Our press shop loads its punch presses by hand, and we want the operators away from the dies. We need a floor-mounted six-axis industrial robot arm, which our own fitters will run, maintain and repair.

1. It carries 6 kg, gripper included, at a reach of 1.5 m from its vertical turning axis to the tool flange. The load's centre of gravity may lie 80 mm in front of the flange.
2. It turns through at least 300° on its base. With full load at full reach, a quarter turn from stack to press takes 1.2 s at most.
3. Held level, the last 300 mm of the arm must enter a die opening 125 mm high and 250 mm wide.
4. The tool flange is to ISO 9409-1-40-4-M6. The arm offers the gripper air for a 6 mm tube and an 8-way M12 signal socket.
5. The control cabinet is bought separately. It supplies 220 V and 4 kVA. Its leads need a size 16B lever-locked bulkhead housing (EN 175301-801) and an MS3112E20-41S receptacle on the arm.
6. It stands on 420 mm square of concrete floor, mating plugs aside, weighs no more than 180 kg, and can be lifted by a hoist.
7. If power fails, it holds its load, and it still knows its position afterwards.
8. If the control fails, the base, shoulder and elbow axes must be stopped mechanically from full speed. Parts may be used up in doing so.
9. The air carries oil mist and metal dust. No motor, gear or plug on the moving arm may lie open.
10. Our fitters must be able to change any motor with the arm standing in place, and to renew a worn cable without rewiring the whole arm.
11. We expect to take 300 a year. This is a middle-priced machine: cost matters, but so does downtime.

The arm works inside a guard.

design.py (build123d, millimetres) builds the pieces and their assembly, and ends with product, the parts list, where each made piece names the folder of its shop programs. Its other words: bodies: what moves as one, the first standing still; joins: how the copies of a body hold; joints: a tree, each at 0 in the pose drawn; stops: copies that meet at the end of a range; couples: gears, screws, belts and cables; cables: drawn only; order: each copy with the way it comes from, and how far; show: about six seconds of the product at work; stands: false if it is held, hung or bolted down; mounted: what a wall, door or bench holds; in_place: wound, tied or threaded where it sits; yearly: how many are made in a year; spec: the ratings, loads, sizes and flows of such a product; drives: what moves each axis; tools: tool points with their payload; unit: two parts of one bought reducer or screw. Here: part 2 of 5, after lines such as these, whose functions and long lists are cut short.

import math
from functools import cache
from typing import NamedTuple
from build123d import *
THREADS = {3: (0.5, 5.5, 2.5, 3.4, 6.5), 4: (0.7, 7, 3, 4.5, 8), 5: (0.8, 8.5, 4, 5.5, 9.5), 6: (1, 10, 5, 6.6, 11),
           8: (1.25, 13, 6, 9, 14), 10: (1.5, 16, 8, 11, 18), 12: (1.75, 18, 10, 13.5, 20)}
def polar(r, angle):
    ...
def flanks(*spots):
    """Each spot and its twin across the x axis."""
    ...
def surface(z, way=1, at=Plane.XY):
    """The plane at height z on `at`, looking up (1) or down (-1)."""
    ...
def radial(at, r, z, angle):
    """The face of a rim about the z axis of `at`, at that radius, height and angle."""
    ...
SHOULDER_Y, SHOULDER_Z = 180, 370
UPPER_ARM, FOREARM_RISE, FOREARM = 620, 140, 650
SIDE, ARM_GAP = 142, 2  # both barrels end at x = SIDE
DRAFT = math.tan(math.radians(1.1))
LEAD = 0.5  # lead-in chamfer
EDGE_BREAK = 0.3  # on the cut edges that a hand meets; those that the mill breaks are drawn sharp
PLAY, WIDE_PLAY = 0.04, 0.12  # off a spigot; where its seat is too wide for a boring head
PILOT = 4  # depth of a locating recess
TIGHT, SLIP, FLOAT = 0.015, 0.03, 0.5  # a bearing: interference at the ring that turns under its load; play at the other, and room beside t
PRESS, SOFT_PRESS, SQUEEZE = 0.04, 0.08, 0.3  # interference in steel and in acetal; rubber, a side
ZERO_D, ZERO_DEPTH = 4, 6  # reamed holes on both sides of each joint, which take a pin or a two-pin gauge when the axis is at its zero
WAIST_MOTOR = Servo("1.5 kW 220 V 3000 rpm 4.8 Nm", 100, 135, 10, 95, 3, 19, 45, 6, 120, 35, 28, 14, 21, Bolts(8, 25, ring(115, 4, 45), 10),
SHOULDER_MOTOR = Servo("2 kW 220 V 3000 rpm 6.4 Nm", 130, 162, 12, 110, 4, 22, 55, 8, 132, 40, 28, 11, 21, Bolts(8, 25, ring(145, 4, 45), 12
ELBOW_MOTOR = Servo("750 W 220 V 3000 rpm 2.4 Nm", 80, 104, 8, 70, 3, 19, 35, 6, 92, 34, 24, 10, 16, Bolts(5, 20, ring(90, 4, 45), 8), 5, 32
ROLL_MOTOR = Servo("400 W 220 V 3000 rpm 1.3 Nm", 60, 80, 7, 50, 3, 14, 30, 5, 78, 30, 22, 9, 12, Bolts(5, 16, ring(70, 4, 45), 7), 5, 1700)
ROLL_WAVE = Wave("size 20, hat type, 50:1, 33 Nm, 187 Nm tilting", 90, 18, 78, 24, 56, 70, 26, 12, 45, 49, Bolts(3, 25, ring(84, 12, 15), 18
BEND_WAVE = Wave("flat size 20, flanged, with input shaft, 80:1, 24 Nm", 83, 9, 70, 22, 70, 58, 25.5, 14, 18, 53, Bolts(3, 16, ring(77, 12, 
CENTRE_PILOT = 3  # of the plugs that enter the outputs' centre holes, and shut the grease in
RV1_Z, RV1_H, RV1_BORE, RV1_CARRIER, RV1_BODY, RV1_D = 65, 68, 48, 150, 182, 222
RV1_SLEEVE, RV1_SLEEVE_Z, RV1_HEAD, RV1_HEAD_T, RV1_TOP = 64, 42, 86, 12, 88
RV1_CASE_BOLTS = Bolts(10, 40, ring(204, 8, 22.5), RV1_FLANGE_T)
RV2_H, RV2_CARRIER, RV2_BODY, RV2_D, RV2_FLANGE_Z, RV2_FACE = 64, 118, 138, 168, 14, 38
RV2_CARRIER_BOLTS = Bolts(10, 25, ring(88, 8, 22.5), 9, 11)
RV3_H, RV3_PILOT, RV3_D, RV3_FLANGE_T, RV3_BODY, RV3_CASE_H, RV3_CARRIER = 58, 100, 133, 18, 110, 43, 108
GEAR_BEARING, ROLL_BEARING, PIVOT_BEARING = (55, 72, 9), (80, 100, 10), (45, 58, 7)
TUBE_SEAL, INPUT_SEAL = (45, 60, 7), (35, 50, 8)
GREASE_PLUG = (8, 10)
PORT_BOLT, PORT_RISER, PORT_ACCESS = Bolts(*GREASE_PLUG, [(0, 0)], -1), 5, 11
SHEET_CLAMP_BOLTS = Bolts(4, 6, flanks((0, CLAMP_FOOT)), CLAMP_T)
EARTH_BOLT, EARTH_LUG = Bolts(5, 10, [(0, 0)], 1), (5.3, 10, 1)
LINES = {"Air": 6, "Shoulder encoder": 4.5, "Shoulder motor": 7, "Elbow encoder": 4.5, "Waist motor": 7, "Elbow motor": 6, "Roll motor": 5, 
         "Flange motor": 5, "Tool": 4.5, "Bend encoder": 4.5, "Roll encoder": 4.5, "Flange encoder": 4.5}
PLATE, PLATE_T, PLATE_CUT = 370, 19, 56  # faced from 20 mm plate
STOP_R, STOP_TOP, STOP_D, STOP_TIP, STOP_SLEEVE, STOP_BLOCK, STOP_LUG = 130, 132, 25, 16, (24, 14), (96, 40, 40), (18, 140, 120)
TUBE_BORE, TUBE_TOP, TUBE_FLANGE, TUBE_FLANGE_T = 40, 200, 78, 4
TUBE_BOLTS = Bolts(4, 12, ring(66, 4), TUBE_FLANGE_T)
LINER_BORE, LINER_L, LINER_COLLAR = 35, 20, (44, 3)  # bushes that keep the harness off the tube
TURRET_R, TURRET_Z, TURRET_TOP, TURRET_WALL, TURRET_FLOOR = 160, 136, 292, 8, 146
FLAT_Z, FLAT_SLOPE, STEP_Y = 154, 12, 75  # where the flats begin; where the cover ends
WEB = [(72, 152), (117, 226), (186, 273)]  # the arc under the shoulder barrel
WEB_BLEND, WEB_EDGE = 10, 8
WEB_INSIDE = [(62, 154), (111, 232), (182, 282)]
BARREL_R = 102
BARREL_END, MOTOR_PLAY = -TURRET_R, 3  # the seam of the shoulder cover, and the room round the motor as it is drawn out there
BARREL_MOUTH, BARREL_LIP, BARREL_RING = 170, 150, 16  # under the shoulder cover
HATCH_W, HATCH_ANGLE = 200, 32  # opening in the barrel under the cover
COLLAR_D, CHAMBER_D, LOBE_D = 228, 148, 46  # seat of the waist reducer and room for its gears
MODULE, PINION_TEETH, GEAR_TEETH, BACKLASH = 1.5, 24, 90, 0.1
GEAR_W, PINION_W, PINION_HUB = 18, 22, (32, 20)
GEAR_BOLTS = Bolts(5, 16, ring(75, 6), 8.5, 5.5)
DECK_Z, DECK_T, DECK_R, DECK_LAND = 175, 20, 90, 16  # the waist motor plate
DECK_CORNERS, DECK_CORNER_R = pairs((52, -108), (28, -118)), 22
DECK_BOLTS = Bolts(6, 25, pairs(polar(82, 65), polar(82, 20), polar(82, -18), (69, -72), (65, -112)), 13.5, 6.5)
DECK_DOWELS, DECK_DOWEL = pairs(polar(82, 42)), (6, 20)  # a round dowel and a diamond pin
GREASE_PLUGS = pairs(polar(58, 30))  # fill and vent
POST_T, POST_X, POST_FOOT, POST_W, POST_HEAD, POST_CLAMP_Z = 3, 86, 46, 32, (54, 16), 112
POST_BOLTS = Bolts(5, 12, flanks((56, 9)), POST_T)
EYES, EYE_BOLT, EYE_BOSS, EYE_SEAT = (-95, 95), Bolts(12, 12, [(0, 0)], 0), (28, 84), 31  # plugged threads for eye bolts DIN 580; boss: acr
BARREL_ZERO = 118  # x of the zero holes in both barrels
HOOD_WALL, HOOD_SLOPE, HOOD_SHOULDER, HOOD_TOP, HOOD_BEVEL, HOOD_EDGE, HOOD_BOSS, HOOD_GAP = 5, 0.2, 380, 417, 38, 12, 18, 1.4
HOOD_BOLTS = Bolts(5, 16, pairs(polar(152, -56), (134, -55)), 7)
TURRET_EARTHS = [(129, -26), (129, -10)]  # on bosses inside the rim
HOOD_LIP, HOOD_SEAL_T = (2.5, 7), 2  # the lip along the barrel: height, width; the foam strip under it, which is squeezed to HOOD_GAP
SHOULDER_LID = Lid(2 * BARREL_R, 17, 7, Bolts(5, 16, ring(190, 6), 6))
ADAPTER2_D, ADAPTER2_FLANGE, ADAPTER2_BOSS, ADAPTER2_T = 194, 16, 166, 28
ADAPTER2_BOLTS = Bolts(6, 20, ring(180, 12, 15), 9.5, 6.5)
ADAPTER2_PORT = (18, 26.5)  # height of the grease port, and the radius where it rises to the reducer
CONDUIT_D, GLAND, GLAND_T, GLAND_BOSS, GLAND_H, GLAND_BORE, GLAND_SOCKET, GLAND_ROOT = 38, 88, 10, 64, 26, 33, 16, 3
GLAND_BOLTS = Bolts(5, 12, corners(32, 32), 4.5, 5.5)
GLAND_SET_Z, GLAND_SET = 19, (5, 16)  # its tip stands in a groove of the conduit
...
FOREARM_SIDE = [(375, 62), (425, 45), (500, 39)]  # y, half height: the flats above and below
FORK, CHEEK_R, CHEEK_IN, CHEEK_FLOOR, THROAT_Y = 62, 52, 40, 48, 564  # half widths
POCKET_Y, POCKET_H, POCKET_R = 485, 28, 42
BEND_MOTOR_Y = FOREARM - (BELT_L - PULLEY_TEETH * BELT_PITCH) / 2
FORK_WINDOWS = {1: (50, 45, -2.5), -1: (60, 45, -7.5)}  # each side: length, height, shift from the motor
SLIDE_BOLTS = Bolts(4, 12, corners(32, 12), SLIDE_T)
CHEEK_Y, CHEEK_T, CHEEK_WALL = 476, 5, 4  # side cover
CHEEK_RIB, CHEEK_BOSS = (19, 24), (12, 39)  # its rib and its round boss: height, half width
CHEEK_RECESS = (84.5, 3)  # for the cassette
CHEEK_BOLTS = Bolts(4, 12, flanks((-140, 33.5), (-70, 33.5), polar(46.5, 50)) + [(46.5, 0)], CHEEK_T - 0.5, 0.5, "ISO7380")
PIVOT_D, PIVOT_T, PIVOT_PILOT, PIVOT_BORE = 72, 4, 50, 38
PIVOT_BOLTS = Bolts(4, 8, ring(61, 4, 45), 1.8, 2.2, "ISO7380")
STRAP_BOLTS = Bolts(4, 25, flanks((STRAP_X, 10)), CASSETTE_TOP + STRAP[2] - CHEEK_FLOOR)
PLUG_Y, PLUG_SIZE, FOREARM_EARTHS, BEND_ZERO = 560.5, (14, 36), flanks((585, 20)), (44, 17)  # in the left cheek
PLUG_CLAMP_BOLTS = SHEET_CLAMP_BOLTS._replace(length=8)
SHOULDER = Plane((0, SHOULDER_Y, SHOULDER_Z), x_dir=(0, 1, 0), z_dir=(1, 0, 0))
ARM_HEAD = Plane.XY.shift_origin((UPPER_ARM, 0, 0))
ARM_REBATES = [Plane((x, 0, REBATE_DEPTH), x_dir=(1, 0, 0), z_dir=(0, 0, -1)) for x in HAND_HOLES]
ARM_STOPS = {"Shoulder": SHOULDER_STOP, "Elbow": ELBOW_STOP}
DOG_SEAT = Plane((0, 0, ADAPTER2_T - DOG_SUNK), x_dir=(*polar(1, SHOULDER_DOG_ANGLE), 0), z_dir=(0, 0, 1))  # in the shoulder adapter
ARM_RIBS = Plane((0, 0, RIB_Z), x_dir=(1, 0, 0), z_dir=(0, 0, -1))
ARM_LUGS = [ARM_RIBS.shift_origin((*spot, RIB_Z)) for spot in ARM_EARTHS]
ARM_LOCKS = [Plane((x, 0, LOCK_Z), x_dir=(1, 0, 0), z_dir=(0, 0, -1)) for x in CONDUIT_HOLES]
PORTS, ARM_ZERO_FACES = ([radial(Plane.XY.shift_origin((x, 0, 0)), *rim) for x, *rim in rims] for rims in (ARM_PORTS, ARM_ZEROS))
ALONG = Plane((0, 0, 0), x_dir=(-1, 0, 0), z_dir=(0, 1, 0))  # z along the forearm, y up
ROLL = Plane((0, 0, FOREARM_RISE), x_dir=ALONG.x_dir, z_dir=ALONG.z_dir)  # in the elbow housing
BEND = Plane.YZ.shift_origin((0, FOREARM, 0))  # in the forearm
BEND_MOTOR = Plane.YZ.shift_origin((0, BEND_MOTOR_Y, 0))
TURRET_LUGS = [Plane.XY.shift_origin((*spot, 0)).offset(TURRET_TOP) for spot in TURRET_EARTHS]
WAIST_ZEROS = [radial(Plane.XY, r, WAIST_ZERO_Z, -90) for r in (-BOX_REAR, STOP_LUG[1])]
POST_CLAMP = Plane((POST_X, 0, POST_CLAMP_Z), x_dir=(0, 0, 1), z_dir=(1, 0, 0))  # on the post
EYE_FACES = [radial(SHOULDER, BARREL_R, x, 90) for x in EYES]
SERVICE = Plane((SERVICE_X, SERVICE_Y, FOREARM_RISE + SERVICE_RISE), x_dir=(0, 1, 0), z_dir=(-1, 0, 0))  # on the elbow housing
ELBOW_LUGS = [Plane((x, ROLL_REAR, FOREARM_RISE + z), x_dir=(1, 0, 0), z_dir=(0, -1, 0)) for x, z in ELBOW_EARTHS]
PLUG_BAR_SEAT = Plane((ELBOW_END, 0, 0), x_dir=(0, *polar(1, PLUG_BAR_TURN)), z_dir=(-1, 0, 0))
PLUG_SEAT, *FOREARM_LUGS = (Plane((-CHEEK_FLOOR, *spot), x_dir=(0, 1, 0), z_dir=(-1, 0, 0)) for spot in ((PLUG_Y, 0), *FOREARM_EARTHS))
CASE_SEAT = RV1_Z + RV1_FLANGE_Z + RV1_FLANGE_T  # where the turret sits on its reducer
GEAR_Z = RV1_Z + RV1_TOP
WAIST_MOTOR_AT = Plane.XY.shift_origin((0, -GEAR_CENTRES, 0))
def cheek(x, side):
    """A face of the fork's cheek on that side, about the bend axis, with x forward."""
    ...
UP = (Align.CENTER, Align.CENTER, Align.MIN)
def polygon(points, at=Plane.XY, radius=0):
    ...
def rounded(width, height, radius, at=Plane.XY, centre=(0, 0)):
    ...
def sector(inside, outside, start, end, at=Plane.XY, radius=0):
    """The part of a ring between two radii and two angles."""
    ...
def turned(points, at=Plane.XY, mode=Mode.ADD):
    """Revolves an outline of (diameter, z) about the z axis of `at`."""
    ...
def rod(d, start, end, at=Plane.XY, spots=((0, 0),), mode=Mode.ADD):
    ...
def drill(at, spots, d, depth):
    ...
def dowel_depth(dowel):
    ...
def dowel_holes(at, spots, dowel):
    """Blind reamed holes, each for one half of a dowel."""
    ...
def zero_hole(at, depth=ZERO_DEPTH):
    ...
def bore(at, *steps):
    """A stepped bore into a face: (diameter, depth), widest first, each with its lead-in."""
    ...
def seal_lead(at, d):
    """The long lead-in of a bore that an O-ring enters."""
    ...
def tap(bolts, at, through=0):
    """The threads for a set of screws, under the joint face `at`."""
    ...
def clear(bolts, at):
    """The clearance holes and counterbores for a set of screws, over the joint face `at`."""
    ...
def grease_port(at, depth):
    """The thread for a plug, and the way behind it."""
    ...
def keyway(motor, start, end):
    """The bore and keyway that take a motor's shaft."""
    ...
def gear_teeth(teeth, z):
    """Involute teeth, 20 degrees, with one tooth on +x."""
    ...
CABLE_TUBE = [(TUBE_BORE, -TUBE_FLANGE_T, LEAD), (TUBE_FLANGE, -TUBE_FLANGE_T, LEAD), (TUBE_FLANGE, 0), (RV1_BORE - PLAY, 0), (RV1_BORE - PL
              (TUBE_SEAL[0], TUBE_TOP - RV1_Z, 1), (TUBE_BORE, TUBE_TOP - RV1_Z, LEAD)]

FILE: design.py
TUBE_BUSH = [(LINER_BORE, -LINER_L, LEAD), (TUBE_BORE + SOFT_PRESS, -LINER_L, LEAD), (TUBE_BORE + SOFT_PRESS, 0), (LINER_COLLAR[0], 0), (*LINER_COLLAR, LEAD),
             (TUBE_BORE + 1, LINER_COLLAR[1]), (LINER_BORE + 2, 1), (LINER_BORE, -3)]


def make_cable_tube():
    with BuildPart() as tube:
        turned(CABLE_TUBE)
        clear(TUBE_BOLTS, surface(0, -1))
    return tube.part


def make_tube_bush():
    with BuildPart() as bush:
        turned(TUBE_BUSH)
    return bush.part


# ---------------------------------------------------------------- turret


def barrel(r, start, end, at):
    """A barrel along z of `at`, with draft both ways from z = 0; r is its radius at the ends."""
    middle = r + max(end, -start) * DRAFT
    turned([(0, start), (2 * r, start), (2 * middle, 0), (2 * r, end), (0, end)], at)


def plan(r, half, at, front=None):
    """The turret from above: a circle between two flats, or its rear half run on to y = r + front."""
    with BuildSketch(at) as sketch:
        Circle(r)
        Rectangle(2 * half, 2 * r + 2, mode=Mode.INTERSECT)
        if front:
            add(polygon([(-half, 0), (half, 0), (half, r + front), (-half, r + front)]))
            fillet([v for v in sketch.vertices() if v.Y < -10 and abs(v.X) > half - 0.1], 25)
    return sketch.sketch


def web(arc, x, grow=0):
    """The web under the shoulder barrel, seen from the side."""
    points = [(y + grow * 0.7, z - grow * 0.7) for y, z in arc]
    with BuildSketch(Plane.YZ.offset(x)) as sketch:
        with BuildLine():
            ThreePointArc(*points)
            Polyline(points[2], (points[2][0], SHOULDER_Z), (0, SHOULDER_Z), (0, points[0][1]), points[0])
        make_face()
    return sketch.sketch


def deck_outline(inset, at=Plane.XY):
    """The waist motor plate, or the gear chamber under it."""
    (x1, y1), _, (x2, y2), _ = DECK_CORNERS
    reach = DECK_R - DECK_CORNER_R
    tangent = math.degrees(math.atan2(y1, x1) + math.acos(reach / math.hypot(x1, y1)))
    with BuildSketch(at) as sketch:
        with BuildLine():
            ThreePointArc(polar(reach, tangent), (0, reach), polar(reach, 180 - tangent))
            Polyline(polar(reach, 180 - tangent), (-x1, y1), (-x2, y2), (x2, y2), (x1, y1), polar(reach, tangent))
        make_face()
        offset(amount=DECK_CORNER_R - inset)
    return sketch.sketch


@cache
def shoulder_barrel(grow=0):
    with BuildPart() as part:
        barrel(BARREL_R + grow, BARREL_END - grow, SIDE + grow, SHOULDER)
    return part.part


@cache
def turret_skin():
    with BuildPart() as skin:
        loft([web(WEB, -SIDE), web(WEB, 0, SIDE * DRAFT), web(WEB, SIDE)], ruled=True)
        fillet([e for e in skin.edges() if abs(e.center().X) > SIDE - 1 and e.geom_type != GeomType.LINE], WEB_EDGE)
        turned([(0, CASE_SEAT), (COLLAR_D, CASE_SEAT), (COLLAR_D, TURRET_Z - 2, 4), (2 * TURRET_R, TURRET_Z, 1.5), (2 * TURRET_R, SHOULDER_Z), (0, SHOULDER_Z)], Plane.XY.rotated((0, 0, -90)))
        fillet([e for e in skin.edges().filter_by(GeomType.BSPLINE) if abs(math.hypot(e.center().X, e.center().Y) - TURRET_R) < 0.1 and e.center().Z < WEB[-1][1]], WEB_BLEND)
        for side in (1, -1):
            flat = [(SIDE, FLAT_Z), (TURRET_R + 3, FLAT_Z - FLAT_SLOPE - 2), (TURRET_R + 3, SHOULDER_Z), (SIDE, SHOULDER_Z)]
            extrude(polygon([(side * x, z) for x, z in flat], Plane.XZ), TURRET_R, both=True, mode=Mode.SUBTRACT)
        extrude(polygon([(-PLATE, -PLATE), (PLATE, -PLATE), (PLATE, STEP_Y), (-PLATE, STEP_Y)], surface(TURRET_TOP)), SHOULDER_Z, mode=Mode.SUBTRACT)
        add(shoulder_barrel())
        extrude(rounded(GLAND, GLAND, 6, LOWER_GLAND), -4)
        width, reach, z = STOP_LUG
        extrude(rounded(width, reach - RV1_D / 2, 1, surface(z), (0, -(reach + RV1_D / 2) / 2)), TURRET_Z + 1 - z)
    return skin.part


def motor_way():
    """Notches in the barrel's lip for the shoulder motor's corners and plugs."""
    side = SHOULDER_MOTOR.square + 2 * MOTOR_PLAY
    with BuildSketch(surface(BARREL_END, 1, SHOULDER)) as sketch:
        with Locations((-SHOULDER_MOTOR.plug, 0)):
            Rectangle(side + 2 * SHOULDER_MOTOR.plug, side)
        Circle(BARREL_MOUTH / 2, mode=Mode.INTERSECT)
    return sketch.sketch


@cache
def turret_room():
    inner, side = TURRET_R - TURRET_WALL, SIDE - TURRET_WALL
    right, left = SIDE - ADAPTER2_FLANGE - 22, BARREL_END + BARREL_RING
    with BuildPart() as room:
        extrude(plan(inner, side, surface(FLAT_Z + 2)), SHOULDER_Z - FLAT_Z - 2)
        turned([(0, TURRET_FLOOR), (2 * side - 2, TURRET_FLOOR), (2 * inner, FLAT_Z + 2), (0, FLAT_Z + 2)])
        extrude(web(WEB_INSIDE, -side), 2 * side, dir=(1, 0, 0))
        extrude(polygon([(-side, -PLATE), (side, -PLATE), (side, PLATE), (-side, PLATE)]), 2 * SHOULDER_Z, mode=Mode.INTERSECT)
        extrude(deck_outline(-1, surface(TURRET_FLOOR)), DECK_Z - TURRET_FLOOR, mode=Mode.SUBTRACT)
        rod(HOOD_BOSS, TURRET_TOP - 24, TURRET_TOP, spots=HOOD_BOLTS.spots + TURRET_EARTHS, mode=Mode.SUBTRACT)
        rod(2 * BARREL_R + 1, right, SIDE, SHOULDER, mode=Mode.SUBTRACT)
        rod(2 * BARREL_R + 1, BARREL_END, left, SHOULDER, mode=Mode.SUBTRACT)
        rod(2 * (BARREL_R - TURRET_WALL + 1), left, right, SHOULDER)
        for eye in EYE_FACES:
            drill(eye, [(0, 0)], EYE_BOSS[0], BARREL_R - EYE_BOSS[1])
        rod(BARREL_MOUTH, BARREL_END - 5, left - TURRET_WALL + 1, SHOULDER)
        rod(BARREL_LIP, BARREL_END, 0, SHOULDER)
        extrude(motor_way(), BARREL_RING + 1)
        rod(ADAPTER2_BOSS - 6, 0, SIDE + 5, SHOULDER)
        hatch = [(0, 0), polar(BARREL_R + 15, 180 - HATCH_ANGLE), (-BARREL_R - 15, -10), (0, -10)]
        extrude(polygon(hatch, SHOULDER), HATCH_W / 2, both=True)
        extrude(deck_outline(DECK_LAND, surface(TURRET_FLOOR)), DECK_Z - TURRET_FLOOR + 5)
        rod(CHAMBER_D - 2, CASE_SEAT - 5, TURRET_FLOOR)
        rod(LOBE_D, TURRET_Z - 2, TURRET_FLOOR, WAIST_MOTOR_AT)
        rod(RV1_BODY - 6, CASE_SEAT - 5, RV1_Z + RV1_H - 1)
    return room.part


CASE_BORE, CASE_DEPTH = RV1_BODY - PLAY + WIDE_PLAY, RV1_Z + RV1_H + 2 - CASE_SEAT
SHOULDER_ZERO = radial(SHOULDER, BARREL_R + 1, BARREL_ZERO, 0)
SHOULDER_ACCESS = radial(SHOULDER, BARREL_R + 1, SIDE - ADAPTER2_T + ADAPTER2_PORT[0], 0)


def make_turret():
    with BuildPart() as turret:
        add(turret_skin())
        add(turret_room(), mode=Mode.SUBTRACT)
        bore(surface(CASE_SEAT, -1), (CASE_BORE, CASE_DEPTH))
        seal_lead(surface(CASE_SEAT, -1), CASE_BORE)
        tap(RV1_CASE_BOLTS, surface(CASE_SEAT, -1))
        tap(DECK_BOLTS, surface(DECK_Z))
        dowel_holes(surface(DECK_Z), DECK_DOWELS, DECK_DOWEL)
        tap(HOOD_BOLTS, surface(TURRET_TOP))
        for lug in TURRET_LUGS:
            tap(EARTH_BOLT, lug)
        bore(surface(SIDE, 1, SHOULDER), (ADAPTER2_D + 1, ADAPTER2_FLANGE), (ADAPTER2_BOSS, ADAPTER2_FLANGE + 25))
        tap(ADAPTER2_BOLTS, surface(SIDE - ADAPTER2_FLANGE, 1, SHOULDER))
        tap(SHOULDER_LID.bolts, surface(BARREL_END, -1, SHOULDER))
        drill(LOWER_GLAND, [(0, 0)], GLAND_HOLE[0], TURRET_WALL + 4)
        tap(GLAND_BOLTS, LOWER_GLAND, through=TURRET_WALL + 4)
        drill(SHOULDER_ACCESS, [(0, 0)], PORT_ACCESS, TURRET_WALL)
        zero_hole(WAIST_ZEROS[1])
        zero_hole(SHOULDER_ZERO)
        for eye in EYE_FACES:
            turned([(0, 0), (EYE_SEAT, 0), (EYE_SEAT + 6, 3), (0, 3)], eye, Mode.SUBTRACT)
            tap(EYE_BOLT, eye, through=BARREL_R - EYE_BOSS[1])
    return turret.part


def hood_slope(z):
    return Plane((0, -2, z - 2 * HOOD_SLOPE), x_dir=(1, 0, 0), z_dir=(0, -HOOD_SLOPE, 1))


@cache
def hood(inset):
    """The body of the turret cover: upright wall, wide bevel, top that rises forward."""
    r, half, lean = TURRET_R - inset, SIDE - inset, 2
    with BuildPart() as body:
        loft([plan(r, half, surface(TURRET_TOP - bool(inset)), 10), plan(r - lean, half - lean, hood_slope(HOOD_SHOULDER - 0.4 * inset), 10),
              plan(r - HOOD_BEVEL + 0.6 * inset, half - HOOD_BEVEL + 0.6 * inset, hood_slope(HOOD_TOP - inset), 10 + HOOD_BEVEL - 0.6 * inset)], ruled=True)
        level = lambda e, z: all(abs(hood_slope(z).to_local_coords(e @ t).Z) < 0.01 for t in (0, 0.5, 1)) and e.center().Y < 100
        fillet([e for e in body.edges() if level(e, HOOD_SHOULDER - 0.4 * inset) or level(e, HOOD_TOP - inset)], HOOD_EDGE - inset)
    return body.part


def flutes(spots, width, z, height, outward):
    """Upright grooves that are open to the outside."""
    for x, y in spots:
        with BuildSketch(Plane((x, y, z), x_dir=outward(x, y), z_dir=(0, 0, 1))) as groove:
            with Locations((width, 0)):
                SlotCenterToCenter(2 * width, width)
        extrude(groove.sketch, height, taper=-1.5, mode=Mode.SUBTRACT)


def hood_outward(x, y):
    return x, y if abs(x) < SIDE - FLUTE else 0, 0


@cache
def saddle(gap):
    """The shoulder barrel and the step under it, grown by a gap."""
    y = STEP_Y - gap
    with BuildPart() as part:
        extrude(polygon([(y, TURRET_TOP - 1), (PLATE, TURRET_TOP - 1), (PLATE, SHOULDER_Z + gap), (y, SHOULDER_Z + gap)], Plane.YZ), SIDE + 1, both=True)
        add(shoulder_barrel(gap))
    return part.part


@cache
def hood_skin():
    """The cover ends in a saddle on the shoulder barrel, with a lip along its top."""
    height, width = HOOD_LIP
    with BuildPart() as skin:
        extrude(rounded(2 * (SIDE - HOOD_BEVEL), SHOULDER_Y, 1, hood_slope(HOOD_TOP - 2), (0, SHOULDER_Y / 2)), height + 2, taper=25)
        add(shoulder_barrel(HOOD_GAP + width), mode=Mode.INTERSECT)
        add(hood(0))
        flutes(HOOD_BOLTS.spots, FLUTE, TURRET_TOP + HOOD_BOLTS.grip, 120, hood_outward)
        add(saddle(HOOD_GAP), mode=Mode.SUBTRACT)
    return skin.part


@cache
def hood_room():
    with BuildPart() as room:
        add(hood(HOOD_WALL))
        with Locations(*((x, y, TURRET_TOP - 1) for x, y in HOOD_BOLTS.spots)):
            Cone(FLUTE / 2 + HOOD_WALL, FLUTE / 2 + HOOD_WALL + 3.5, HOOD_TOP - TURRET_TOP, align=UP, mode=Mode.SUBTRACT)
    return room.part


def make_turret_cover():
    with BuildPart() as cover:
        add(hood_skin())
        add(hood_room(), mode=Mode.SUBTRACT)
        clear(HOOD_BOLTS, surface(TURRET_TOP))
    return cover.part


def make_cover_seal():
    """The foam strip on the cover's saddle, before it is squeezed."""
    with BuildPart() as seal:
        add(hood(0))
        add(hood(HOOD_WALL), mode=Mode.SUBTRACT)
        add(saddle(HOOD_GAP), mode=Mode.INTERSECT)
        add(saddle(HOOD_GAP - HOOD_SEAL_T), mode=Mode.SUBTRACT)
    return seal.part


@cache
def lid_skin(lid):
    top = lid.d - 2 * lid.height * DRAFT
    with BuildPart() as skin:
        turned([(0, 0), (lid.d, 0), (top, lid.height, lid.edge), (0, lid.height)])
        fillet(skin.edges().filter_by(GeomType.CIRCLE).filter_by(lambda e: e.center().Z > 1), 7)
        flutes(lid.bolts.spots, FLUTE, lid.bolts.grip, lid.height, lambda x, y: (x, y, 0))
    return skin.part


@cache
def lid_room(lid):
    d, height = lid.d - 2 * LID_WALL, lid.height - LID_WALL
    with BuildPart() as room:
        turned([(0, 0), (d, 0), (d - 3 * height * DRAFT, height, lid.edge - 2), (0, height)])
        with Locations(*lid.bolts.spots):
            Cone(FLUTE / 2 + 4, FLUTE / 2 + 4 + 1.5 * height * DRAFT, height, align=UP, mode=Mode.SUBTRACT)
    return room.part


def make_lid(lid):
    with BuildPart() as cover:
        add(lid_skin(lid))
        add(lid_room(lid), mode=Mode.SUBTRACT)
        clear(lid.bolts, Plane.XY)
    return cover.part


def make_shoulder_cover():
    return make_lid(SHOULDER_LID)


def make_elbow_cover():
    return make_lid(ELBOW_LID)


def make_rear_cap():
    return make_lid(REAR_CAP)


DECK_STEPS = [(GEAR_BEARING[1] + SLIP, GEAR_BEARING[2] + 1 + FLOAT), (TUBE_SEAL[1], DECK_T - 2), (TUBE_SEAL[0] + 2, DECK_T)]
DECK_MOTOR_STEPS = [(WAIST_MOTOR.spigot, PILOT), (MODULE * (PINION_TEETH + 2) + 5, DECK_T)]  # the motor lifts out with its pinion

def make_waist_plate():
    with BuildPart() as plate:
        extrude(deck_outline(0), DECK_T)
        bore(surface(0, -1), *DECK_STEPS)
        bore(surface(DECK_T, 1, WAIST_MOTOR_AT), *DECK_MOTOR_STEPS)
        tap(WAIST_MOTOR.bolts, surface(DECK_T, 1, WAIST_MOTOR_AT), through=DECK_T)
        clear(DECK_BOLTS, Plane.XY)
        dowel_holes(surface(0, -1), DECK_DOWELS, DECK_DOWEL)
        drill(surface(DECK_T), GREASE_PLUGS, GREASE_PLUG[0], DECK_T)
        tap(POST_BOLTS, surface(DECK_T))
    return plate.part


def make_harness_post():
    width, height = POST_HEAD
    with BuildPart() as post:
        with BuildSketch(Plane.XZ) as side:
            Polygon((POST_FOOT, 0), (POST_X, 0), (POST_X, POST_CLAMP_Z), (POST_X - POST_T, POST_CLAMP_Z), (POST_X - POST_T, POST_T), (POST_FOOT, POST_T), align=None)
            for corner, radius in (((POST_X, 0, 0), 2 * POST_T), ((POST_X - POST_T, POST_T, 0), POST_T)):
                fillet(side.vertices().sort_by_distance(corner)[0], radius)
        extrude(amount=POST_W / 2, both=True)
        extrude(rounded(height, width, 3, POST_CLAMP), -POST_T)
        clear(POST_BOLTS, Plane.XY)
        tap(SHEET_CLAMP_BOLTS, POST_CLAMP, through=POST_T)
    return post.part


GEAR_HUB = DECK_Z + 1 - GEAR_Z  # the bearing's shoulder
CENTRE_GEAR = [(RV1_BORE, 0, LEAD), (RV1_HEAD, 0), (RV1_HEAD, -PILOT, LEAD), (MODULE * (GEAR_TEETH + 2), -PILOT), (MODULE * (GEAR_TEETH + 2), GEAR_W - PILOT),
               (GEAR_BEARING[0] + 5, GEAR_W - PILOT), (GEAR_BEARING[0] + 5, GEAR_HUB), (GEAR_BEARING[0] + TIGHT, GEAR_HUB),
               (GEAR_BEARING[0] + TIGHT, GEAR_HUB + GEAR_BEARING[2] - 1, LEAD), (RV1_BORE, GEAR_HUB + GEAR_BEARING[2] - 1, LEAD)]


def make_centre_gear():
    with BuildPart() as gear:
        turned(CENTRE_GEAR)
        extrude(gear_teeth(GEAR_TEETH, -PILOT), GEAR_HUB + GEAR_BEARING[2] + PILOT, dir=(0, 0, 1), mode=Mode.INTERSECT)
        clear(GEAR_BOLTS, Plane.XY)
    return gear.part


PINION_L = PINION_HUB[1] + PINION_W


def make_pinion():
    with BuildPart() as pinion:
        rod(PINION_HUB[0], 0, PINION_HUB[1])
        extrude(gear_teeth(PINION_TEETH, PINION_HUB[1]), PINION_W, dir=(0, 0, 1))
        keyway(WAIST_MOTOR, 0, PINION_L)
        bore(surface(0, -1), (WAIST_MOTOR.shaft, 1))
    return pinion.part


def adapter(outside, thickness, motor, seal, recess):
    """The outline of a motor adapter: the motor at z = 0, a lip seal behind its spigot, the reducer's recess on top."""
    lip = PILOT + seal[2]
    return [(motor.spigot, 0, LEAD), *outside, (recess, thickness, LEAD), (recess, thickness - PILOT), (seal[0] + 2, thickness - PILOT), (seal[0] + 2, lip),
            (seal[1], lip), (seal[1], PILOT, LEAD), (motor.spigot, PILOT)]


ADAPTER2_STEP = ADAPTER2_T - ADAPTER2_FLANGE
SHOULDER_ADAPTER = adapter([(ADAPTER2_BOSS - WIDE_PLAY, 0, 1), (ADAPTER2_BOSS - WIDE_PLAY, ADAPTER2_STEP), (ADAPTER2_D, ADAPTER2_STEP, LEAD), (ADAPTER2_D, ADAPTER2_T, LEAD)],
                           ADAPTER2_T, SHOULDER_MOTOR, INPUT_SEAL, RV2_CARRIER)
ELBOW_ADAPTER = adapter([(RV3_D - WIDE_PLAY, 0, 1), (RV3_D - WIDE_PLAY, ADAPTER3_T, LEAD)], ADAPTER3_T, ELBOW_MOTOR, INPUT_SEAL, RV3_PILOT)
# The roll motor is drawn out with its wave generator, through the seat of its spigot
ROLL_ADAPTER = [(ROLL_MOTOR.spigot, 0, LEAD), (ADAPTER4_D - WIDE_PLAY, 0, 1), (ADAPTER4_D - WIDE_PLAY, ADAPTER4_T, 1), (ROLL_WAVE.hub, ADAPTER4_T, LEAD),
                (ROLL_WAVE.hub, ADAPTER4_T - PILOT), (ROLL_MOTOR.spigot, ADAPTER4_T - PILOT)]


SHOULDER_PORT, ELBOW_PORT = radial(Plane.XY, ADAPTER2_D / 2, ADAPTER2_PORT[0], 0), radial(Plane.XY, RV3_D / 2, ADAPTER3_PORT[0], 0)


def adapter_port(port, thickness, z, r):
    """A grease way from the rim, which rises into the reducer's recess."""
    grease_port(port, port.origin.X - r + PORT_RISER / 2)
    drill(surface(thickness - PILOT), [(r, 0)], PORT_RISER, thickness - PILOT - z)


def dog_outline(at=Plane.XY, grow=0, out=0):
    """Foot and post of the shoulder's dog; `out` opens its seat to the adapter's rim."""
    inside, outside, span, corner = DOG_FOOT
    half = SHOULDER_STOP.dog / 2
    with BuildSketch(at) as sketch:
        add(sector(inside, outside, -span / 2, span / 2, radius=corner))
        add(sector((inside + outside) / 2, SHOULDER_STOP.track - DOG_GAP + out, -half, half, radius=DOG_POST_R))
        fillet([sketch.vertices().sort_by_distance((*neck, 0))[0] for neck in flanks(polar(outside, half))], DOG_NECK_R)
        if grow:
            offset(amount=grow)
    return sketch.sketch


def make_shoulder_adapter():
    with BuildPart() as part:
        turned(SHOULDER_ADAPTER)
        tap(SHOULDER_MOTOR.bolts, surface(0, -1))
        clear(RV2_CARRIER_BOLTS, surface(ADAPTER2_T - PILOT, -1))
        clear(ADAPTER2_BOLTS, surface(ADAPTER2_STEP))
        adapter_port(SHOULDER_PORT, ADAPTER2_T, *ADAPTER2_PORT)
        extrude(dog_outline(DOG_SEAT, DOG_PLAY, BUFFER_W), DOG_SUNK, mode=Mode.SUBTRACT)
        tap(SHOULDER_DOG_BOLTS, DOG_SEAT)
    return part.part


DOG_FOOT_H, DOG_H = DOG_SUNK + RV2_FLANGE_Z - PILOT - DOG_GAP, DOG_SUNK + ARM_GAP + SHOULDER_STOP.floor - DOG_GAP


def dog_ears(grow=1):
    """What is cut away over the screws' heads."""
    inside, outside, span, _ = DOG_FOOT
    return [sector(inside - grow, outside + grow, *sorted((side * DOG_EAR[0], side * (span / 2 + grow))), surface(DOG_EAR[1])) for side in (1, -1)]


def make_shoulder_dog():
    """Its foot lies under the reducer's flange."""
    with BuildPart() as dog:
        extrude(dog_outline(), DOG_H)
        chamfer(dog.edges().group_by(Axis.Z)[0], EDGE_BREAK)
        drill(surface(DOG_H), [(0, 0)], 2 * SHOULDER_STOP.inside, DOG_H - DOG_FOOT_H)
        for ear in dog_ears():
            extrude(ear, DOG_H, mode=Mode.SUBTRACT)
        clear(SHOULDER_DOG_BOLTS, Plane.XY)
    return dog.part


STOP_RING_BORE, STOP_RING_D, STOP_RING_H = RV3_BODY + WIDE_PLAY, 2 * (ELBOW_STOP.track - DOG_GAP), ARM_GAP + ELBOW_STOP.floor - DOG_GAP - RV3_FLANGE_T
STOP_RING = [(STOP_RING_BORE, 0, LEAD), (STOP_RING_D, 0, LEAD), (STOP_RING_D, STOP_RING_H, LEAD), (STOP_RING_BORE, STOP_RING_H, LEAD)]


def stop_ring_cuts(grow=1):
    """What is cut away round the dog and between its ends, and the height that is left there."""
    spans = [(ELBOW_STOP.dog / 2, 360 - ELBOW_STOP.dog / 2, STOP_RING_T), (-DOG_SADDLE[0] / 2, DOG_SADDLE[0] / 2, DOG_SADDLE[1])]
    return [(sector(STOP_RING_BORE / 2 - grow, STOP_RING_D / 2 + grow, ELBOW_DOG_ANGLE + start, ELBOW_DOG_ANGLE + end, surface(z)), z) for start, end, z in spans]


def make_elbow_stop_ring():
    with BuildPart() as part:
        turned(STOP_RING)
        for cut, z in stop_ring_cuts():
            extrude(cut, STOP_RING_H - z, mode=Mode.SUBTRACT)
        drill(surface(STOP_RING_H), RV3_CASE_BOLTS.spots, THREADS[RV3_CASE_BOLTS.size][3], STOP_RING_H)
    return part.part


def make_elbow_adapter():
    with BuildPart() as part:
        turned(ELBOW_ADAPTER)
        tap(ELBOW_MOTOR.bolts, surface(0, -1), through=ADAPTER3_T)
        clear(RV3_CASE_BOLTS, Plane.XY)
        adapter_port(ELBOW_PORT, ADAPTER3_T, *ADAPTER3_PORT)
    return part.part


def notch_outline(at=Plane.XY, grow=0, down=0):
    """Where the wrist cables pass under the roll reducer; `down` opens it to the rim."""
    return rounded(NOTCH_W + 2 * grow, NOTCH_H + 2 * grow + down, NOTCH_CORNER + grow, at, (0, -NOTCH_R - down / 2))


def make_roll_adapter():
    with BuildPart() as part:
        turned(ROLL_ADAPTER)
        extrude(notch_outline(down=NOTCH_H), ADAPTER4_T, mode=Mode.SUBTRACT)
        tap(ROLL_MOTOR.bolts, surface(0, -1), through=ADAPTER4_T)
        tap(ROLL_WAVE.case_bolts, surface(ADAPTER4_T), through=ADAPTER4_T)
        clear(ADAPTER4_BOLTS, Plane.XY)
    return part.part


NOTCH_GRIP_HOLES = [((2 - k) * NOTCH_GRIP_PITCH, -NOTCH_R) for k in range(len(WRIST_CABLES))]


def make_notch_grip():
    """All three grips are slit from each hole to the edge with a knife; the slits aren't drawn"""
    with BuildPart() as grip:
        extrude(notch_outline(grow=SQUEEZE), NOTCH_GRIP_T)
        for spot, d in zip(NOTCH_GRIP_HOLES, WRIST_CABLES):
            drill(surface(NOTCH_GRIP_T), [spot], d, NOTCH_GRIP_T)
    return grip.part


def make_conduit_grip():
    (inside, end), seat, hole = GRIP_SLEEVE, GRIP_SEAT[0] + SOFT_PRESS, GLAND_HOLE[0] - SQUEEZE
    with BuildPart() as grip:
        turned([(0, 0), (seat, 0), (seat, GRIP_T), (hole, GRIP_T), (hole, end), (inside, end), (inside, GRIP_T), (0, GRIP_T)])
        fillet(grip.edges().group_by(Axis.Z)[-1].sort_by(SortBy.RADIUS)[0], 1.5)
        for spot, line in zip(GRIP_HOLES, GRIP_LINES):
            drill(surface(GRIP_T), [spot], LINES[line], GRIP_T)
    return grip.part


GLAND_SET_FACE = Plane((-GLAND_BOSS / 2, 0, GLAND_SET_Z), z_dir=(-1, 0, 0))


def make_conduit_flange():
    with BuildPart() as flange:
        extrude(rounded(GLAND, GLAND, 6), GLAND_T)
        turned([(0, GLAND_T), (GLAND_BOSS, GLAND_T), (GLAND_BOSS, GLAND_H, 2), (0, GLAND_H)])
        fillet(flange.edges().filter_by(lambda e: e.geom_type == GeomType.CIRCLE and e.radius == GLAND_BOSS / 2).sort_by(Axis.Z)[0], GLAND_ROOT)
        bore(surface(GLAND_H), (CONDUIT_D + 0.5, GLAND_SOCKET), (GLAND_BORE, GLAND_H))
        clear(GLAND_BOLTS, Plane.XY)
        drill(GLAND_SET_FACE, [(0, 0)], GLAND_SET[0], GLAND_BOSS / 4)
    return flange.part


# ---------------------------------------------------------------- upper arm


def arm_outline(z, hub, widths, head):
    """Two round ends, and sides that run into them."""
    a, b = polar(hub, 76), polar(head, 94)
    b = (UPPER_ARM + b[0], b[1])
    with BuildSketch(Plane.XY.offset(z)) as sketch:
        with BuildLine():
            ThreePointArc(a, (-hub, 0), (a[0], -a[1]))
            ThreePointArc(b, (UPPER_ARM + head, 0), (b[0], -b[1]))
            for side in (1, -1):
                Spline(*((x, side * y) for x, y in (a, *zip(ARM_STATIONS, widths), b)), tangents=[polar(1, -14 * side), polar(1, 4 * side)])
        make_face()
    return sketch.sketch


def channel_outline(z, widths, grow=0):
    first, *middle, last = CHANNEL_STATIONS
    side = [(x, w + grow) for x, w in zip((first - grow, *middle, last + grow), widths)]
    return polygon(side + [(x, -y) for x, y in side[::-1]], Plane.XY.offset(z), CHANNEL_R + grow)


@cache
def arm_skin():
    with BuildPart() as skin:
        loft([arm_outline(*level) for level in ARM_LEVELS], ruled=True)
    return skin.part


@cache
def arm_room():
    with BuildPart() as room:
        loft([channel_outline(z, widths, -z / 30) for z, widths in CHANNEL_LEVELS], ruled=True)
        split(bisect_by=surface(CHANNEL_WALL))
        for x in RIBS:
            extrude(polygon([(x - RIB_T / 2, RIB_Z), (x + RIB_T / 2, RIB_Z), (x + RIB_T / 2 + 2, ARM_T), (x - RIB_T / 2 - 2, ARM_T)], Plane.XZ), ARM_T, both=True, mode=Mode.SUBTRACT)
        for x in HAND_HOLES:
            extrude(rounded(*HAND_HOLE, centre=(x, 0)), CHANNEL_WALL)
            rod(CHANNEL_BOSS[0], CHANNEL_WALL, CHANNEL_BOSS[1], Plane.XY.shift_origin((x, 0, 0)), CHANNEL_BOLTS.spots, Mode.SUBTRACT)
        with Locations(*((x, y, RIB_Z) for x, y in CLAMP_BOLTS.spots + ARM_EARTHS)):
            Cone(RIB_BOSS / 2, RIB_BOSS / 2 + 1, ARM_T - RIB_Z, align=UP, mode=Mode.SUBTRACT)
        width, length = LOCK_PAD
        for hole in CONDUIT_HOLES:
            for x, y in LOCK_BOLTS.spots:
                extrude(rounded(width, length, width / 2 - 0.1, surface(LOCK_Z), (hole + x, y + math.copysign(length - width, y) / 2)), ARM_T - LOCK_Z, mode=Mode.SUBTRACT)
        for d, at in ((HUB_POCKET, Plane.XY), (HEAD_POCKET, ARM_HEAD)):
            turned([(0, 0), (d, 0), (d - 4, ARM_T - ARM_END_WALL, 5), (0, ARM_T - ARM_END_WALL)], at)
    return room.part


HUB_STEPS = [(RV2_D + 2, HUB_SEAT), (RV2_BODY - PLAY + HUB_PLAY, HUB_DEPTH)]
HEAD_STEPS = [(HEAD_BORE, ELBOW_STOP.top), (2 * ELBOW_STOP.inside, ELBOW_STOP.floor), (RV3_CARRIER - PLAY + WIDE_PLAY, HEAD_SEAT)]
ARM_SEATS = [(SHOULDER_BOLTS, SHOULDER_DOWELS, surface(HUB_SEAT)), (ELBOW_BOLTS, ELBOW_DOWELS, surface(HEAD_SEAT, 1, ARM_HEAD))]


def rebate_outline(at=Plane.XY, inset=0):
    length, width, _ = HAND_HOLE
    return rounded(length + 2 * (REBATE - inset), width + 2 * (REBATE - inset), REBATE - inset, at)


def track_outline(stop):
    """The way of a dog, and the bays on both sides of the lug."""
    outside, end = stop.track + BAY_OUT, stop.lug + BAY_ANGLE / 2
    with BuildSketch(stop.seat) as sketch:
        add(sector(outside - BAY_W, stop.track, end, 360 - end))
        for start in (stop.lug, -stop.lug - BAY_ANGLE):
            add(sector(outside - BAY_W, outside, start, start + BAY_ANGLE, radius=BAY_CORNER))
    return sketch.sketch


def make_upper_arm():
    with BuildPart() as arm:
        add(arm_skin())
        add(arm_room(), mode=Mode.SUBTRACT)
        bore(surface(0, -1), *HUB_STEPS)
        seal_lead(surface(HUB_SEAT, -1), HUB_STEPS[1][0])
        bore(surface(0, -1, ARM_HEAD), *HEAD_STEPS)
        for stop in ARM_STOPS.values():
            extrude(track_outline(stop), stop.floor, mode=Mode.SUBTRACT)
            dowel_holes(stop.seat, stop.pins, BUFFER_PIN)
        for bolts, dowels, seat in ARM_SEATS:
            clear(bolts, seat)
            rod(ARM_DOWEL[0], 0, dowel_depth(ARM_DOWEL), seat, dowels, Mode.SUBTRACT)
        for rebate in ARM_REBATES:
            extrude(rebate_outline(rebate), REBATE_DEPTH, mode=Mode.SUBTRACT)
            tap(CHANNEL_BOLTS, rebate)
        tap(CLAMP_BOLTS, ARM_RIBS)
        for lug, lock in zip(ARM_LUGS, ARM_LOCKS):
            tap(EARTH_BOLT, lug)
            tap(LOCK_BOLTS, lock)
        for port, zero, depth in zip(PORTS, ARM_ZERO_FACES, ARM_ZERO_DEPTHS):
            grease_port(port, PORT_DEPTH)
            zero_hole(zero, depth)
        drill(surface(ARM_T), [(x, 0) for x in CONDUIT_HOLES], BUSH_D, BUSH_HOLE)
        drill(surface(ARM_T), KEY_HOLES, KEY_PLUG[0], ARM_END_WALL + 1)
    return arm.part


def buffer_outline(stop):
    """Its heel lies on the x axis."""
    return sector(stop.inside, stop.inside + BUFFER_W, 0, stop.buffer, radius=BUFFER_CORNER)


def make_buffer(stop):
    height = stop.floor - stop.top
    with BuildPart() as buffer:
        extrude(buffer_outline(stop), height)
        drill(surface(height), [polar(stop.pin, BUFFER_PIN_ANGLE)], BUFFER_PIN[0] - SQUEEZE, height)
    return buffer.part


def make_shoulder_buffer():
    return make_buffer(SHOULDER_STOP)


def make_elbow_buffer():
    return make_buffer(ELBOW_STOP)


def make_channel_cover():
    with BuildPart() as cover:
        extrude(rebate_outline(inset=0.5), CHANNEL_COVER_T)
        clear(CHANNEL_BOLTS, Plane.XY)
    return cover.part


# ---------------------------------------------------------------- elbow housing


def neck():
    """The blend between the two barrels, which ends at their covers."""
    with BuildPart() as blend:
        rod(2 * ELBOW_R - 1, -SIDE, SIDE, Plane((0, 0, 0), x_dir=(0, 0, -1), z_dir=(1, 0, 0)))
        rod(2 * ROLL_R - 1, -SIDE, SIDE, Plane(ROLL.origin, x_dir=(0, 0, 1), z_dir=ROLL.z_dir))
        fillet(blend.edges().filter_by(GeomType.BSPLINE), NECK_BLEND)
        rear = [(x, ROLL_REAR + 0.5 + abs(x) * DRAFT) for x in (ELBOW_END, 0, ROLL_FRONT)]
        extrude(polygon(rear + [(ROLL_FRONT, ROLL_FRONT - 1), (ELBOW_END, ROLL_FRONT - 1)]), FOREARM_RISE, mode=Mode.INTERSECT)
    return blend.part


@cache
def elbow_skin():
    with BuildPart() as skin:
        rod(2 * ROLL_R, ROLL_REAR, ROLL_FRONT, ROLL)
        extrude(rounded(GLAND, GLAND, 6, UPPER_GLAND), -45, taper=-1.5)
        extrude(rounded(*SERVICE_PAD, 6, SERVICE), -SERVICE_DEPTH, taper=-1.5)
        barrel(ELBOW_R, ELBOW_END, SIDE, Plane.YZ)
        add(neck())
    return skin.part


@cache
def elbow_room():
    inner, roll_inner = 2 * (ELBOW_R - ELBOW_WALL), 2 * (ROLL_R - ELBOW_WALL)
    seat, roll_seat = SIDE - ADAPTER3_T - ADAPTER3_SEAT, ADAPTER4_Y - 16
    with BuildPart() as room:
        turned([(0, ELBOW_END - 5), (ELBOW_MOUTH, ELBOW_END - 5), (ELBOW_MOUTH, ELBOW_END + 15), (inner + 2, ELBOW_END + 24), (inner + 2, seat - 14), (ADAPTER3_THROAT, seat),
                (ADAPTER3_THROAT, SIDE + 5), (0, SIDE + 5)], Plane.YZ)
        turned([(0, ROLL_REAR - 5), (ROLL_MOUTH, ROLL_REAR - 5), (ROLL_MOUTH, ROLL_REAR + 15), (roll_inner, ROLL_REAR + 23), (roll_inner, roll_seat - 10), (ADAPTER4_THROAT, roll_seat),
                (ADAPTER4_THROAT, ROLL_FRONT + 5), (0, ROLL_FRONT + 5)], ROLL)
        extrude(rounded(NOTCH_W - 4, 2 * NOTCH_H - 4, 4, surface(NECK_AT[1], 1, ROLL), (0, NOTCH_H / 2 - NOTCH_R)), ROLL_FRONT + 5 - NECK_AT[1])
        with BuildSketch(Plane.XY.offset(10)):
            with Locations(NECK_AT):
                Ellipse(*NECK_BORE)
        extrude(amount=FOREARM_RISE - 10)
    return room.part


ELBOW_ZEROS = [radial(Plane.YZ, ELBOW_R + 1, BARREL_ZERO, 0), radial(ROLL, ROLL_R, ROLL_ZERO, 0)]
ELBOW_ACCESS = radial(Plane.YZ, ELBOW_R + 1, SIDE - ADAPTER3_T + ADAPTER3_PORT[0], 0)


def make_elbow_housing():
    with BuildPart() as housing:
        add(elbow_skin())
        add(elbow_room(), mode=Mode.SUBTRACT)
        bore(surface(SIDE, 1, Plane.YZ), (RV3_D, ADAPTER3_T))
        tap(RV3_CASE_BOLTS, surface(SIDE - ADAPTER3_T, 1, Plane.YZ))
        tap(ELBOW_LID.bolts, surface(ELBOW_END, -1, Plane.YZ))
        tap(PLUG_BAR_BOLTS, PLUG_BAR_SEAT)
        bore(surface(ROLL_FRONT, 1, ROLL), (ADAPTER4_D, ADAPTER4_SUNK))
        extrude(notch_outline(surface(ADAPTER4_Y, 1, ROLL)), ADAPTER4_SUNK, mode=Mode.SUBTRACT)
        tap(ADAPTER4_BOLTS, surface(ADAPTER4_Y, 1, ROLL))
        tap(NOSE_BOLTS, surface(ROLL_FRONT, 1, ROLL))
        tap(REAR_CAP.bolts, surface(ROLL_REAR, -1, ROLL))
        bore(UPPER_GLAND, GRIP_SEAT)
        drill(UPPER_GLAND, [(0, 0)], *GLAND_HOLE)
        tap(GLAND_BOLTS, UPPER_GLAND)
        for lug in ELBOW_LUGS:
            tap(EARTH_BOLT, lug)
        tap(VALVE_BOLTS, SERVICE)
        for x, d, _ in OUTLETS.values():
            drill(SERVICE, [(x, 0)], d, SERVICE_DEPTH)
        drill(ELBOW_ACCESS, [(0, 0)], PORT_ACCESS, ELBOW_WALL + 3)
        for zero in ELBOW_ZEROS:
            zero_hole(zero)
    return housing.part


BREAK_SEATS = [Plane.XY.shift_origin((*spot, 0)).offset(PLUG_BAR[2]) for spot in BREAK_SPOTS]


def plug_bar_outline():
    length, width, _ = PLUG_BAR
    with BuildSketch() as sketch:
        SlotOverall(length, width, rotation=90)
    return sketch.sketch


def make_plug_bar():
    with BuildPart() as bar:
        extrude(plug_bar_outline(), PLUG_BAR[2])
        clear(PLUG_BAR_BOLTS, Plane.XY)
        for seat in BREAK_SEATS:
            tap(SHEET_CLAMP_BOLTS, seat, through=PLUG_BAR[2])
    return bar.part


# The roll reducer's cross roller carries the forearm alone. The sealed bearing in the nose shuts the coil's chamber and backs the shaft in a crash.
# The nose slides on over it and is screwed tight with the roll axis upright, so that the bearing centres it and its play lies evenly round the shaft
NOSE_SEAT = NOSE_L - NOSE_LIP[1] - FLOAT - ROLL_BEARING[2]
ROLL_NOSE = [(ADAPTER4_D, 0, 1), (2 * ROLL_R, 0, LEAD), (2 * ROLL_R, NOSE_L, NOSE_EDGE), (NOSE_LIP[0], NOSE_L, LEAD), (NOSE_LIP[0], NOSE_L - NOSE_LIP[1]),
             (ROLL_BEARING[1] + SLIP, NOSE_L - NOSE_LIP[1]), (ROLL_BEARING[1] + SLIP, NOSE_CHAMBER, 1), (ADAPTER4_D, NOSE_CHAMBER, 2)]


def make_roll_nose():
    with BuildPart() as nose:
        turned(ROLL_NOSE)
        clear(NOSE_BOLTS, Plane.XY)
    return nose.part


# ---------------------------------------------------------------- forearm

ROLL_HUB = [(0, -CENTRE_PILOT), (ROLL_WAVE.centre - PLAY, -CENTRE_PILOT, LEAD), (ROLL_WAVE.centre - PLAY, 0), (ROLL_HUB_D, 0, LEAD), (ROLL_HUB_D, ROLL_HUB_T, 1.5),
            (SHAFT_PILOT, ROLL_HUB_T, LEAD), (SHAFT_PILOT, ROLL_HUB_T - PILOT), (0, ROLL_HUB_T - PILOT)]


def make_roll_hub():
    """It shuts the reducer's grease in."""
    with BuildPart() as hub:
        turned(ROLL_HUB)
        clear(ROLL_WAVE.output_bolts, Plane.XY)
        tap(SHAFT_BOLTS, surface(ROLL_HUB_T), through=ROLL_HUB_T + CENTRE_PILOT)
    return hub.part


SHAFT_SEAT, SHAFT_END = ROLL_FRONT + NOSE_SEAT - SHAFT_Y, COUPLING_Y - SHAFT_Y

ROLL_SHAFT = [(0, -CENTRE_PILOT), (SHAFT_PILOT - PLAY, -CENTRE_PILOT, LEAD), (SHAFT_PILOT - PLAY, 0), (DRUM_D, 0, LEAD), (DRUM_D, SHAFT_SEAT - SHAFT_SHOULDER[1]),
              (SHAFT_SHOULDER[0], SHAFT_SEAT - SHAFT_SHOULDER[1], 1), (SHAFT_SHOULDER[0], SHAFT_SEAT), (ROLL_BEARING[0] + TIGHT, SHAFT_SEAT), (ROLL_BEARING[0] + TIGHT, SHAFT_SEAT + ROLL_BEARING[2] - 1),
              (ROLL_BEARING[0] - PLAY, SHAFT_SEAT + ROLL_BEARING[2]), (ROLL_BEARING[0] - PLAY, SHAFT_END, LEAD), (SHAFT_BORE, SHAFT_END, LEAD),
              (SHAFT_BORE, SHAFT_BOLTS.grip), (0, SHAFT_BOLTS.grip)]
SHAFT_WINDOW_FACE = Plane((-DRUM_D / 2, 0, (SHAFT_WINDOW[0] + SHAFT_WINDOW[1]) / 2), x_dir=(0, -1, 0), z_dir=(-1, 0, 0))
SHAFT_WINDOW_DEPTH = 16


def shaft_window(grow=0):
    return rounded(SHAFT_WINDOW[2] + 2 * grow, SHAFT_WINDOW[1] - SHAFT_WINDOW[0] + 2 * grow, 4.5 + grow, SHAFT_WINDOW_FACE)


def make_roll_shaft():
    """The wrist cables coil round its drum."""
    with BuildPart() as shaft:
        turned(ROLL_SHAFT)
        clear(SHAFT_BOLTS, Plane.XY)
        tap(COUPLING_BOLTS, surface(SHAFT_END))
        dowel_holes(surface(SHAFT_END), COUPLING_DOWELS, ROLL_DOWEL)
        extrude(shaft_window(), -SHAFT_WINDOW_DEPTH, mode=Mode.SUBTRACT)
    return shaft.part


COUPLING_FACE = TUBE_Y - COUPLING_Y
FOREARM_FLANGE = [(SHAFT_GRIP_D, 0, LEAD), (ROLL_BEARING[0], 0), (ROLL_BEARING[0], -NOSE_LIP[1], LEAD), (COUPLING_HUB, -NOSE_LIP[1], LEAD), (COUPLING_HUB, COUPLING_FACE - COUPLING_T),
                  (TUBE_FLANGE_D, COUPLING_FACE - COUPLING_T, LEAD), (TUBE_FLANGE_D, COUPLING_FACE, LEAD), (COUPLING_SPIGOT - PLAY, COUPLING_FACE),
                  (COUPLING_SPIGOT - PLAY, COUPLING_BOLTS.grip, LEAD), (COUPLING_BORE, COUPLING_BOLTS.grip, 2), (COUPLING_BORE, SHAFT_GRIP_SEAT), (SHAFT_GRIP_D, SHAFT_GRIP_SEAT)]
COUPLING_ZERO = radial(Plane.XY, TUBE_FLANGE_D / 2, COUPLING_FACE - COUPLING_T / 2, 0)


def make_forearm_flange():
    with BuildPart() as flange:
        turned(FOREARM_FLANGE)
        clear(COUPLING_BOLTS, Plane.XY)
        dowel_holes(surface(0, -1), [(-x, y) for x, y in COUPLING_DOWELS], ROLL_DOWEL)
        tap(FOREARM_BOLTS, surface(COUPLING_FACE), through=COUPLING_T)
        dowel_holes(surface(COUPLING_FACE), FOREARM_DOWELS, ROLL_DOWEL)
        zero_hole(COUPLING_ZERO)
    return flange.part


def make_shaft_grip():
    with BuildPart() as grip:
        rod(SHAFT_GRIP_D - SQUEEZE, 0, SHAFT_GRIP_T)
        for spot, d in zip(SHAFT_GRIP_HOLES, WRIST_CABLES):
            drill(surface(SHAFT_GRIP_T), [spot], d, SHAFT_GRIP_T)
    return grip.part


def keyhole(start, half, radius, corner, at):
    """A cheek's outline about the bend axis: a strip from y = start that runs into a round end."""
    with BuildSketch(at) as sketch:
        Circle(radius)
        with Locations((start - FOREARM, 0)):
            Rectangle(FOREARM - start, 2 * half, align=(Align.MIN, Align.CENTER))
        fillet(sketch.vertices().group_by(Axis.X)[0], corner)
        fillet([v for v in sketch.vertices() if abs(abs(v.Y) - half) < 0.01 and v.X > -radius], 30)
    return sketch.sketch


def forearm_side(inset, end):
    """The forearm from the side: clear of the tube at the rear, then falling to the fork."""
    top = [(TUBE_Y - 10, FOREARM_SIDE[0][1]), *FOREARM_SIDE, (end, FOREARM_SIDE[-1][1])]
    with BuildSketch(Plane.YZ) as sketch:
        add(polygon([(y, h - inset) for y, h in top] + [(y, inset - h) for y, h in top[::-1]]))
        fillet([v for v in sketch.vertices() if FOREARM_SIDE[0][0] < v.X < end], 80)
        if not inset:
            add(keyhole(THROAT_Y, FOREARM_SIDE[-1][1], CHEEK_R, 1, Plane.XY).moved(Pos(FOREARM, 0)))
    return sketch.sketch


@cache
def fork_body(half_width):
    with BuildPart() as body:
        turned([(0, TUBE_Y), *FOREARM_ROUND, (FOREARM_ROUND[-1][0], FOREARM + CHEEK_R + 5), (0, FOREARM + CHEEK_R + 5)], ALONG)
        for (_, y), radius in zip(FOREARM_ROUND[2:4], (12, 25)):
            fillet(body.edges().filter_by(lambda e: e.geom_type == GeomType.CIRCLE and abs(e.arc_center.Y - y) < 1), radius)
        extrude(forearm_side(0, FOREARM), half_width, both=True, mode=Mode.INTERSECT)
        gap = lambda z: rounded(2 * (CHEEK_IN + abs(z) * DRAFT), 200 + 2 * abs(z) * DRAFT, 6, surface(z), (0, THROAT_Y + 100))
        loft([gap(-CHEEK_R - 1), gap(0), gap(CHEEK_R + 1)], ruled=True, mode=Mode.SUBTRACT)
    return body.part


@cache
def forearm_skin():
    with BuildPart() as skin:
        add(fork_body(FORK))
        rod(TUBE_FLANGE_D, TUBE_Y, TUBE_Y + TUBE_FLANGE_H, ALONG)
    return skin.part


@cache
def forearm_room():
    end, mouth = THROAT_Y - TUBE_WALL - 1, COUPLING_SPIGOT - 6
    inside = [(d - 2 * TUBE_WALL, y) for d, y in FOREARM_ROUND]
    with BuildPart() as room:
        turned([(0, TUBE_Y - 5), (mouth, TUBE_Y - 5), (mouth, TUBE_Y + 10), (inside[0][0], TUBE_Y + 22), *inside[1:3], (inside[0][0], FOREARM_ROUND[3][1]), (inside[0][0], end), (0, end)], ALONG)
        extrude(forearm_side(TUBE_WALL, end), CHEEK_R + 1, both=True, mode=Mode.INTERSECT)
        for side in (1, -1):
            wall = [(FORK, 440), (CHEEK_IN, 480), (CHEEK_IN, FOREARM), (FORK, FOREARM)]
            extrude(polygon([(side * x, y) for x, y in wall]), CHEEK_R, both=True, mode=Mode.SUBTRACT)
        for side, (length, height, shift) in FORK_WINDOWS.items():
            extrude(rounded(length, height, 5, BEND_MOTOR, (shift, 0)), side * (FORK + 5))
    return room.part


def fork_pocket(side):
    return keyhole(POCKET_Y, POCKET_H, POCKET_R, 14, cheek(FORK, side))


def make_forearm():
    with BuildPart() as forearm:
        add(forearm_skin())
        add(forearm_room(), mode=Mode.SUBTRACT)
        bore(surface(TUBE_Y, -1, ALONG), (COUPLING_SPIGOT, PILOT + 2))
        clear(FOREARM_BOLTS, surface(TUBE_Y, 1, ALONG))
        rod(ROLL_DOWEL[0], TUBE_Y, TUBE_Y + dowel_depth(ROLL_DOWEL), ALONG, FOREARM_DOWELS, Mode.SUBTRACT)
        for side, seat, bolts in ((1, BEND_WAVE.body, BEND_WAVE.case_bolts), (-1, PIVOT_PILOT, PIVOT_BOLTS)):
            extrude(fork_pocket(side), FORK - CHEEK_FLOOR, dir=(-side, 0, 0), mode=Mode.SUBTRACT)
            tap(CHEEK_BOLTS, cheek(FORK, side))
            bore(cheek(CHEEK_FLOOR, side), (seat, CHEEK_FLOOR - CHEEK_IN + 1))
            tap(bolts, cheek(CHEEK_FLOOR, side), through=CHEEK_FLOOR - CHEEK_IN + 1)
        for bolts, at in ((SLIDE_BOLTS, surface(CHEEK_FLOOR, 1, BEND_MOTOR)), (STRAP_BOLTS, cheek(CHEEK_FLOOR, -1)), *((EARTH_BOLT, lug) for lug in FOREARM_LUGS)):
            tap(bolts, at, through=CHEEK_FLOOR - CHEEK_IN + 1)
        tap(PLUG_CLAMP_BOLTS, PLUG_SEAT)
        rod(ZERO_D, -FORK, 1 - CHEEK_IN, BEND, [BEND_ZERO], Mode.SUBTRACT)
        tap(CLIP_BOLTS, surface(CLIP_Z))
    return forearm.part


def side_cover_outline(z, inset=0):
    return keyhole(CHEEK_Y + inset, FOREARM_SIDE[-1][1] - 0.5 - inset, CHEEK_R - 0.5 - inset, 25 - inset, Plane.XY.offset(z))


def side_rib(z, inset):
    """The rib over the belt, which ends round the bend axis."""
    half = CHEEK_RIB[1] - inset
    length = FOREARM - BEND_MOTOR_Y + 2 * half + 2
    return rounded(length, 2 * half, half - 2, Plane.XY.offset(z), (half - length / 2, 0))


@cache
def side_cover_skin():
    height, radius = CHEEK_BOSS
    with BuildPart() as rib:
        loft([side_rib(CHEEK_T, -2), side_rib(CHEEK_RIB[0], 3)], ruled=True)
        fillet(rib.edges().group_by(Axis.Z)[-1], 3)
    with BuildPart() as skin:
        loft([side_cover_outline(0), side_cover_outline(CHEEK_T, 0.3)], ruled=True)
        turned([(0, CHEEK_T), (2 * radius + 4, CHEEK_T), (2 * radius, height), (0, height)])
        fillet(skin.edges().group_by(Axis.Z)[-1], 3)
        add(rib.part)
    return skin.part


@cache
def side_cover_room():
    height, radius = CHEEK_BOSS
    with BuildPart() as room:
        loft([side_rib(0, 1.5), side_rib(CHEEK_RIB[0] - CHEEK_WALL, 6.5)], ruled=True)
        turned([(0, 0), (2 * radius - 2, 0), (2 * (radius - CHEEK_WALL), height - CHEEK_WALL), (0, height - CHEEK_WALL)])
    return room.part


def make_side_cover():
    with BuildPart() as cover:
        add(side_cover_skin())
        add(side_cover_room(), mode=Mode.SUBTRACT)
        drill(surface(0, -1), [(0, 0)], *CHEEK_RECESS)
        clear(CHEEK_BOLTS, Plane.XY)
    return cover.part
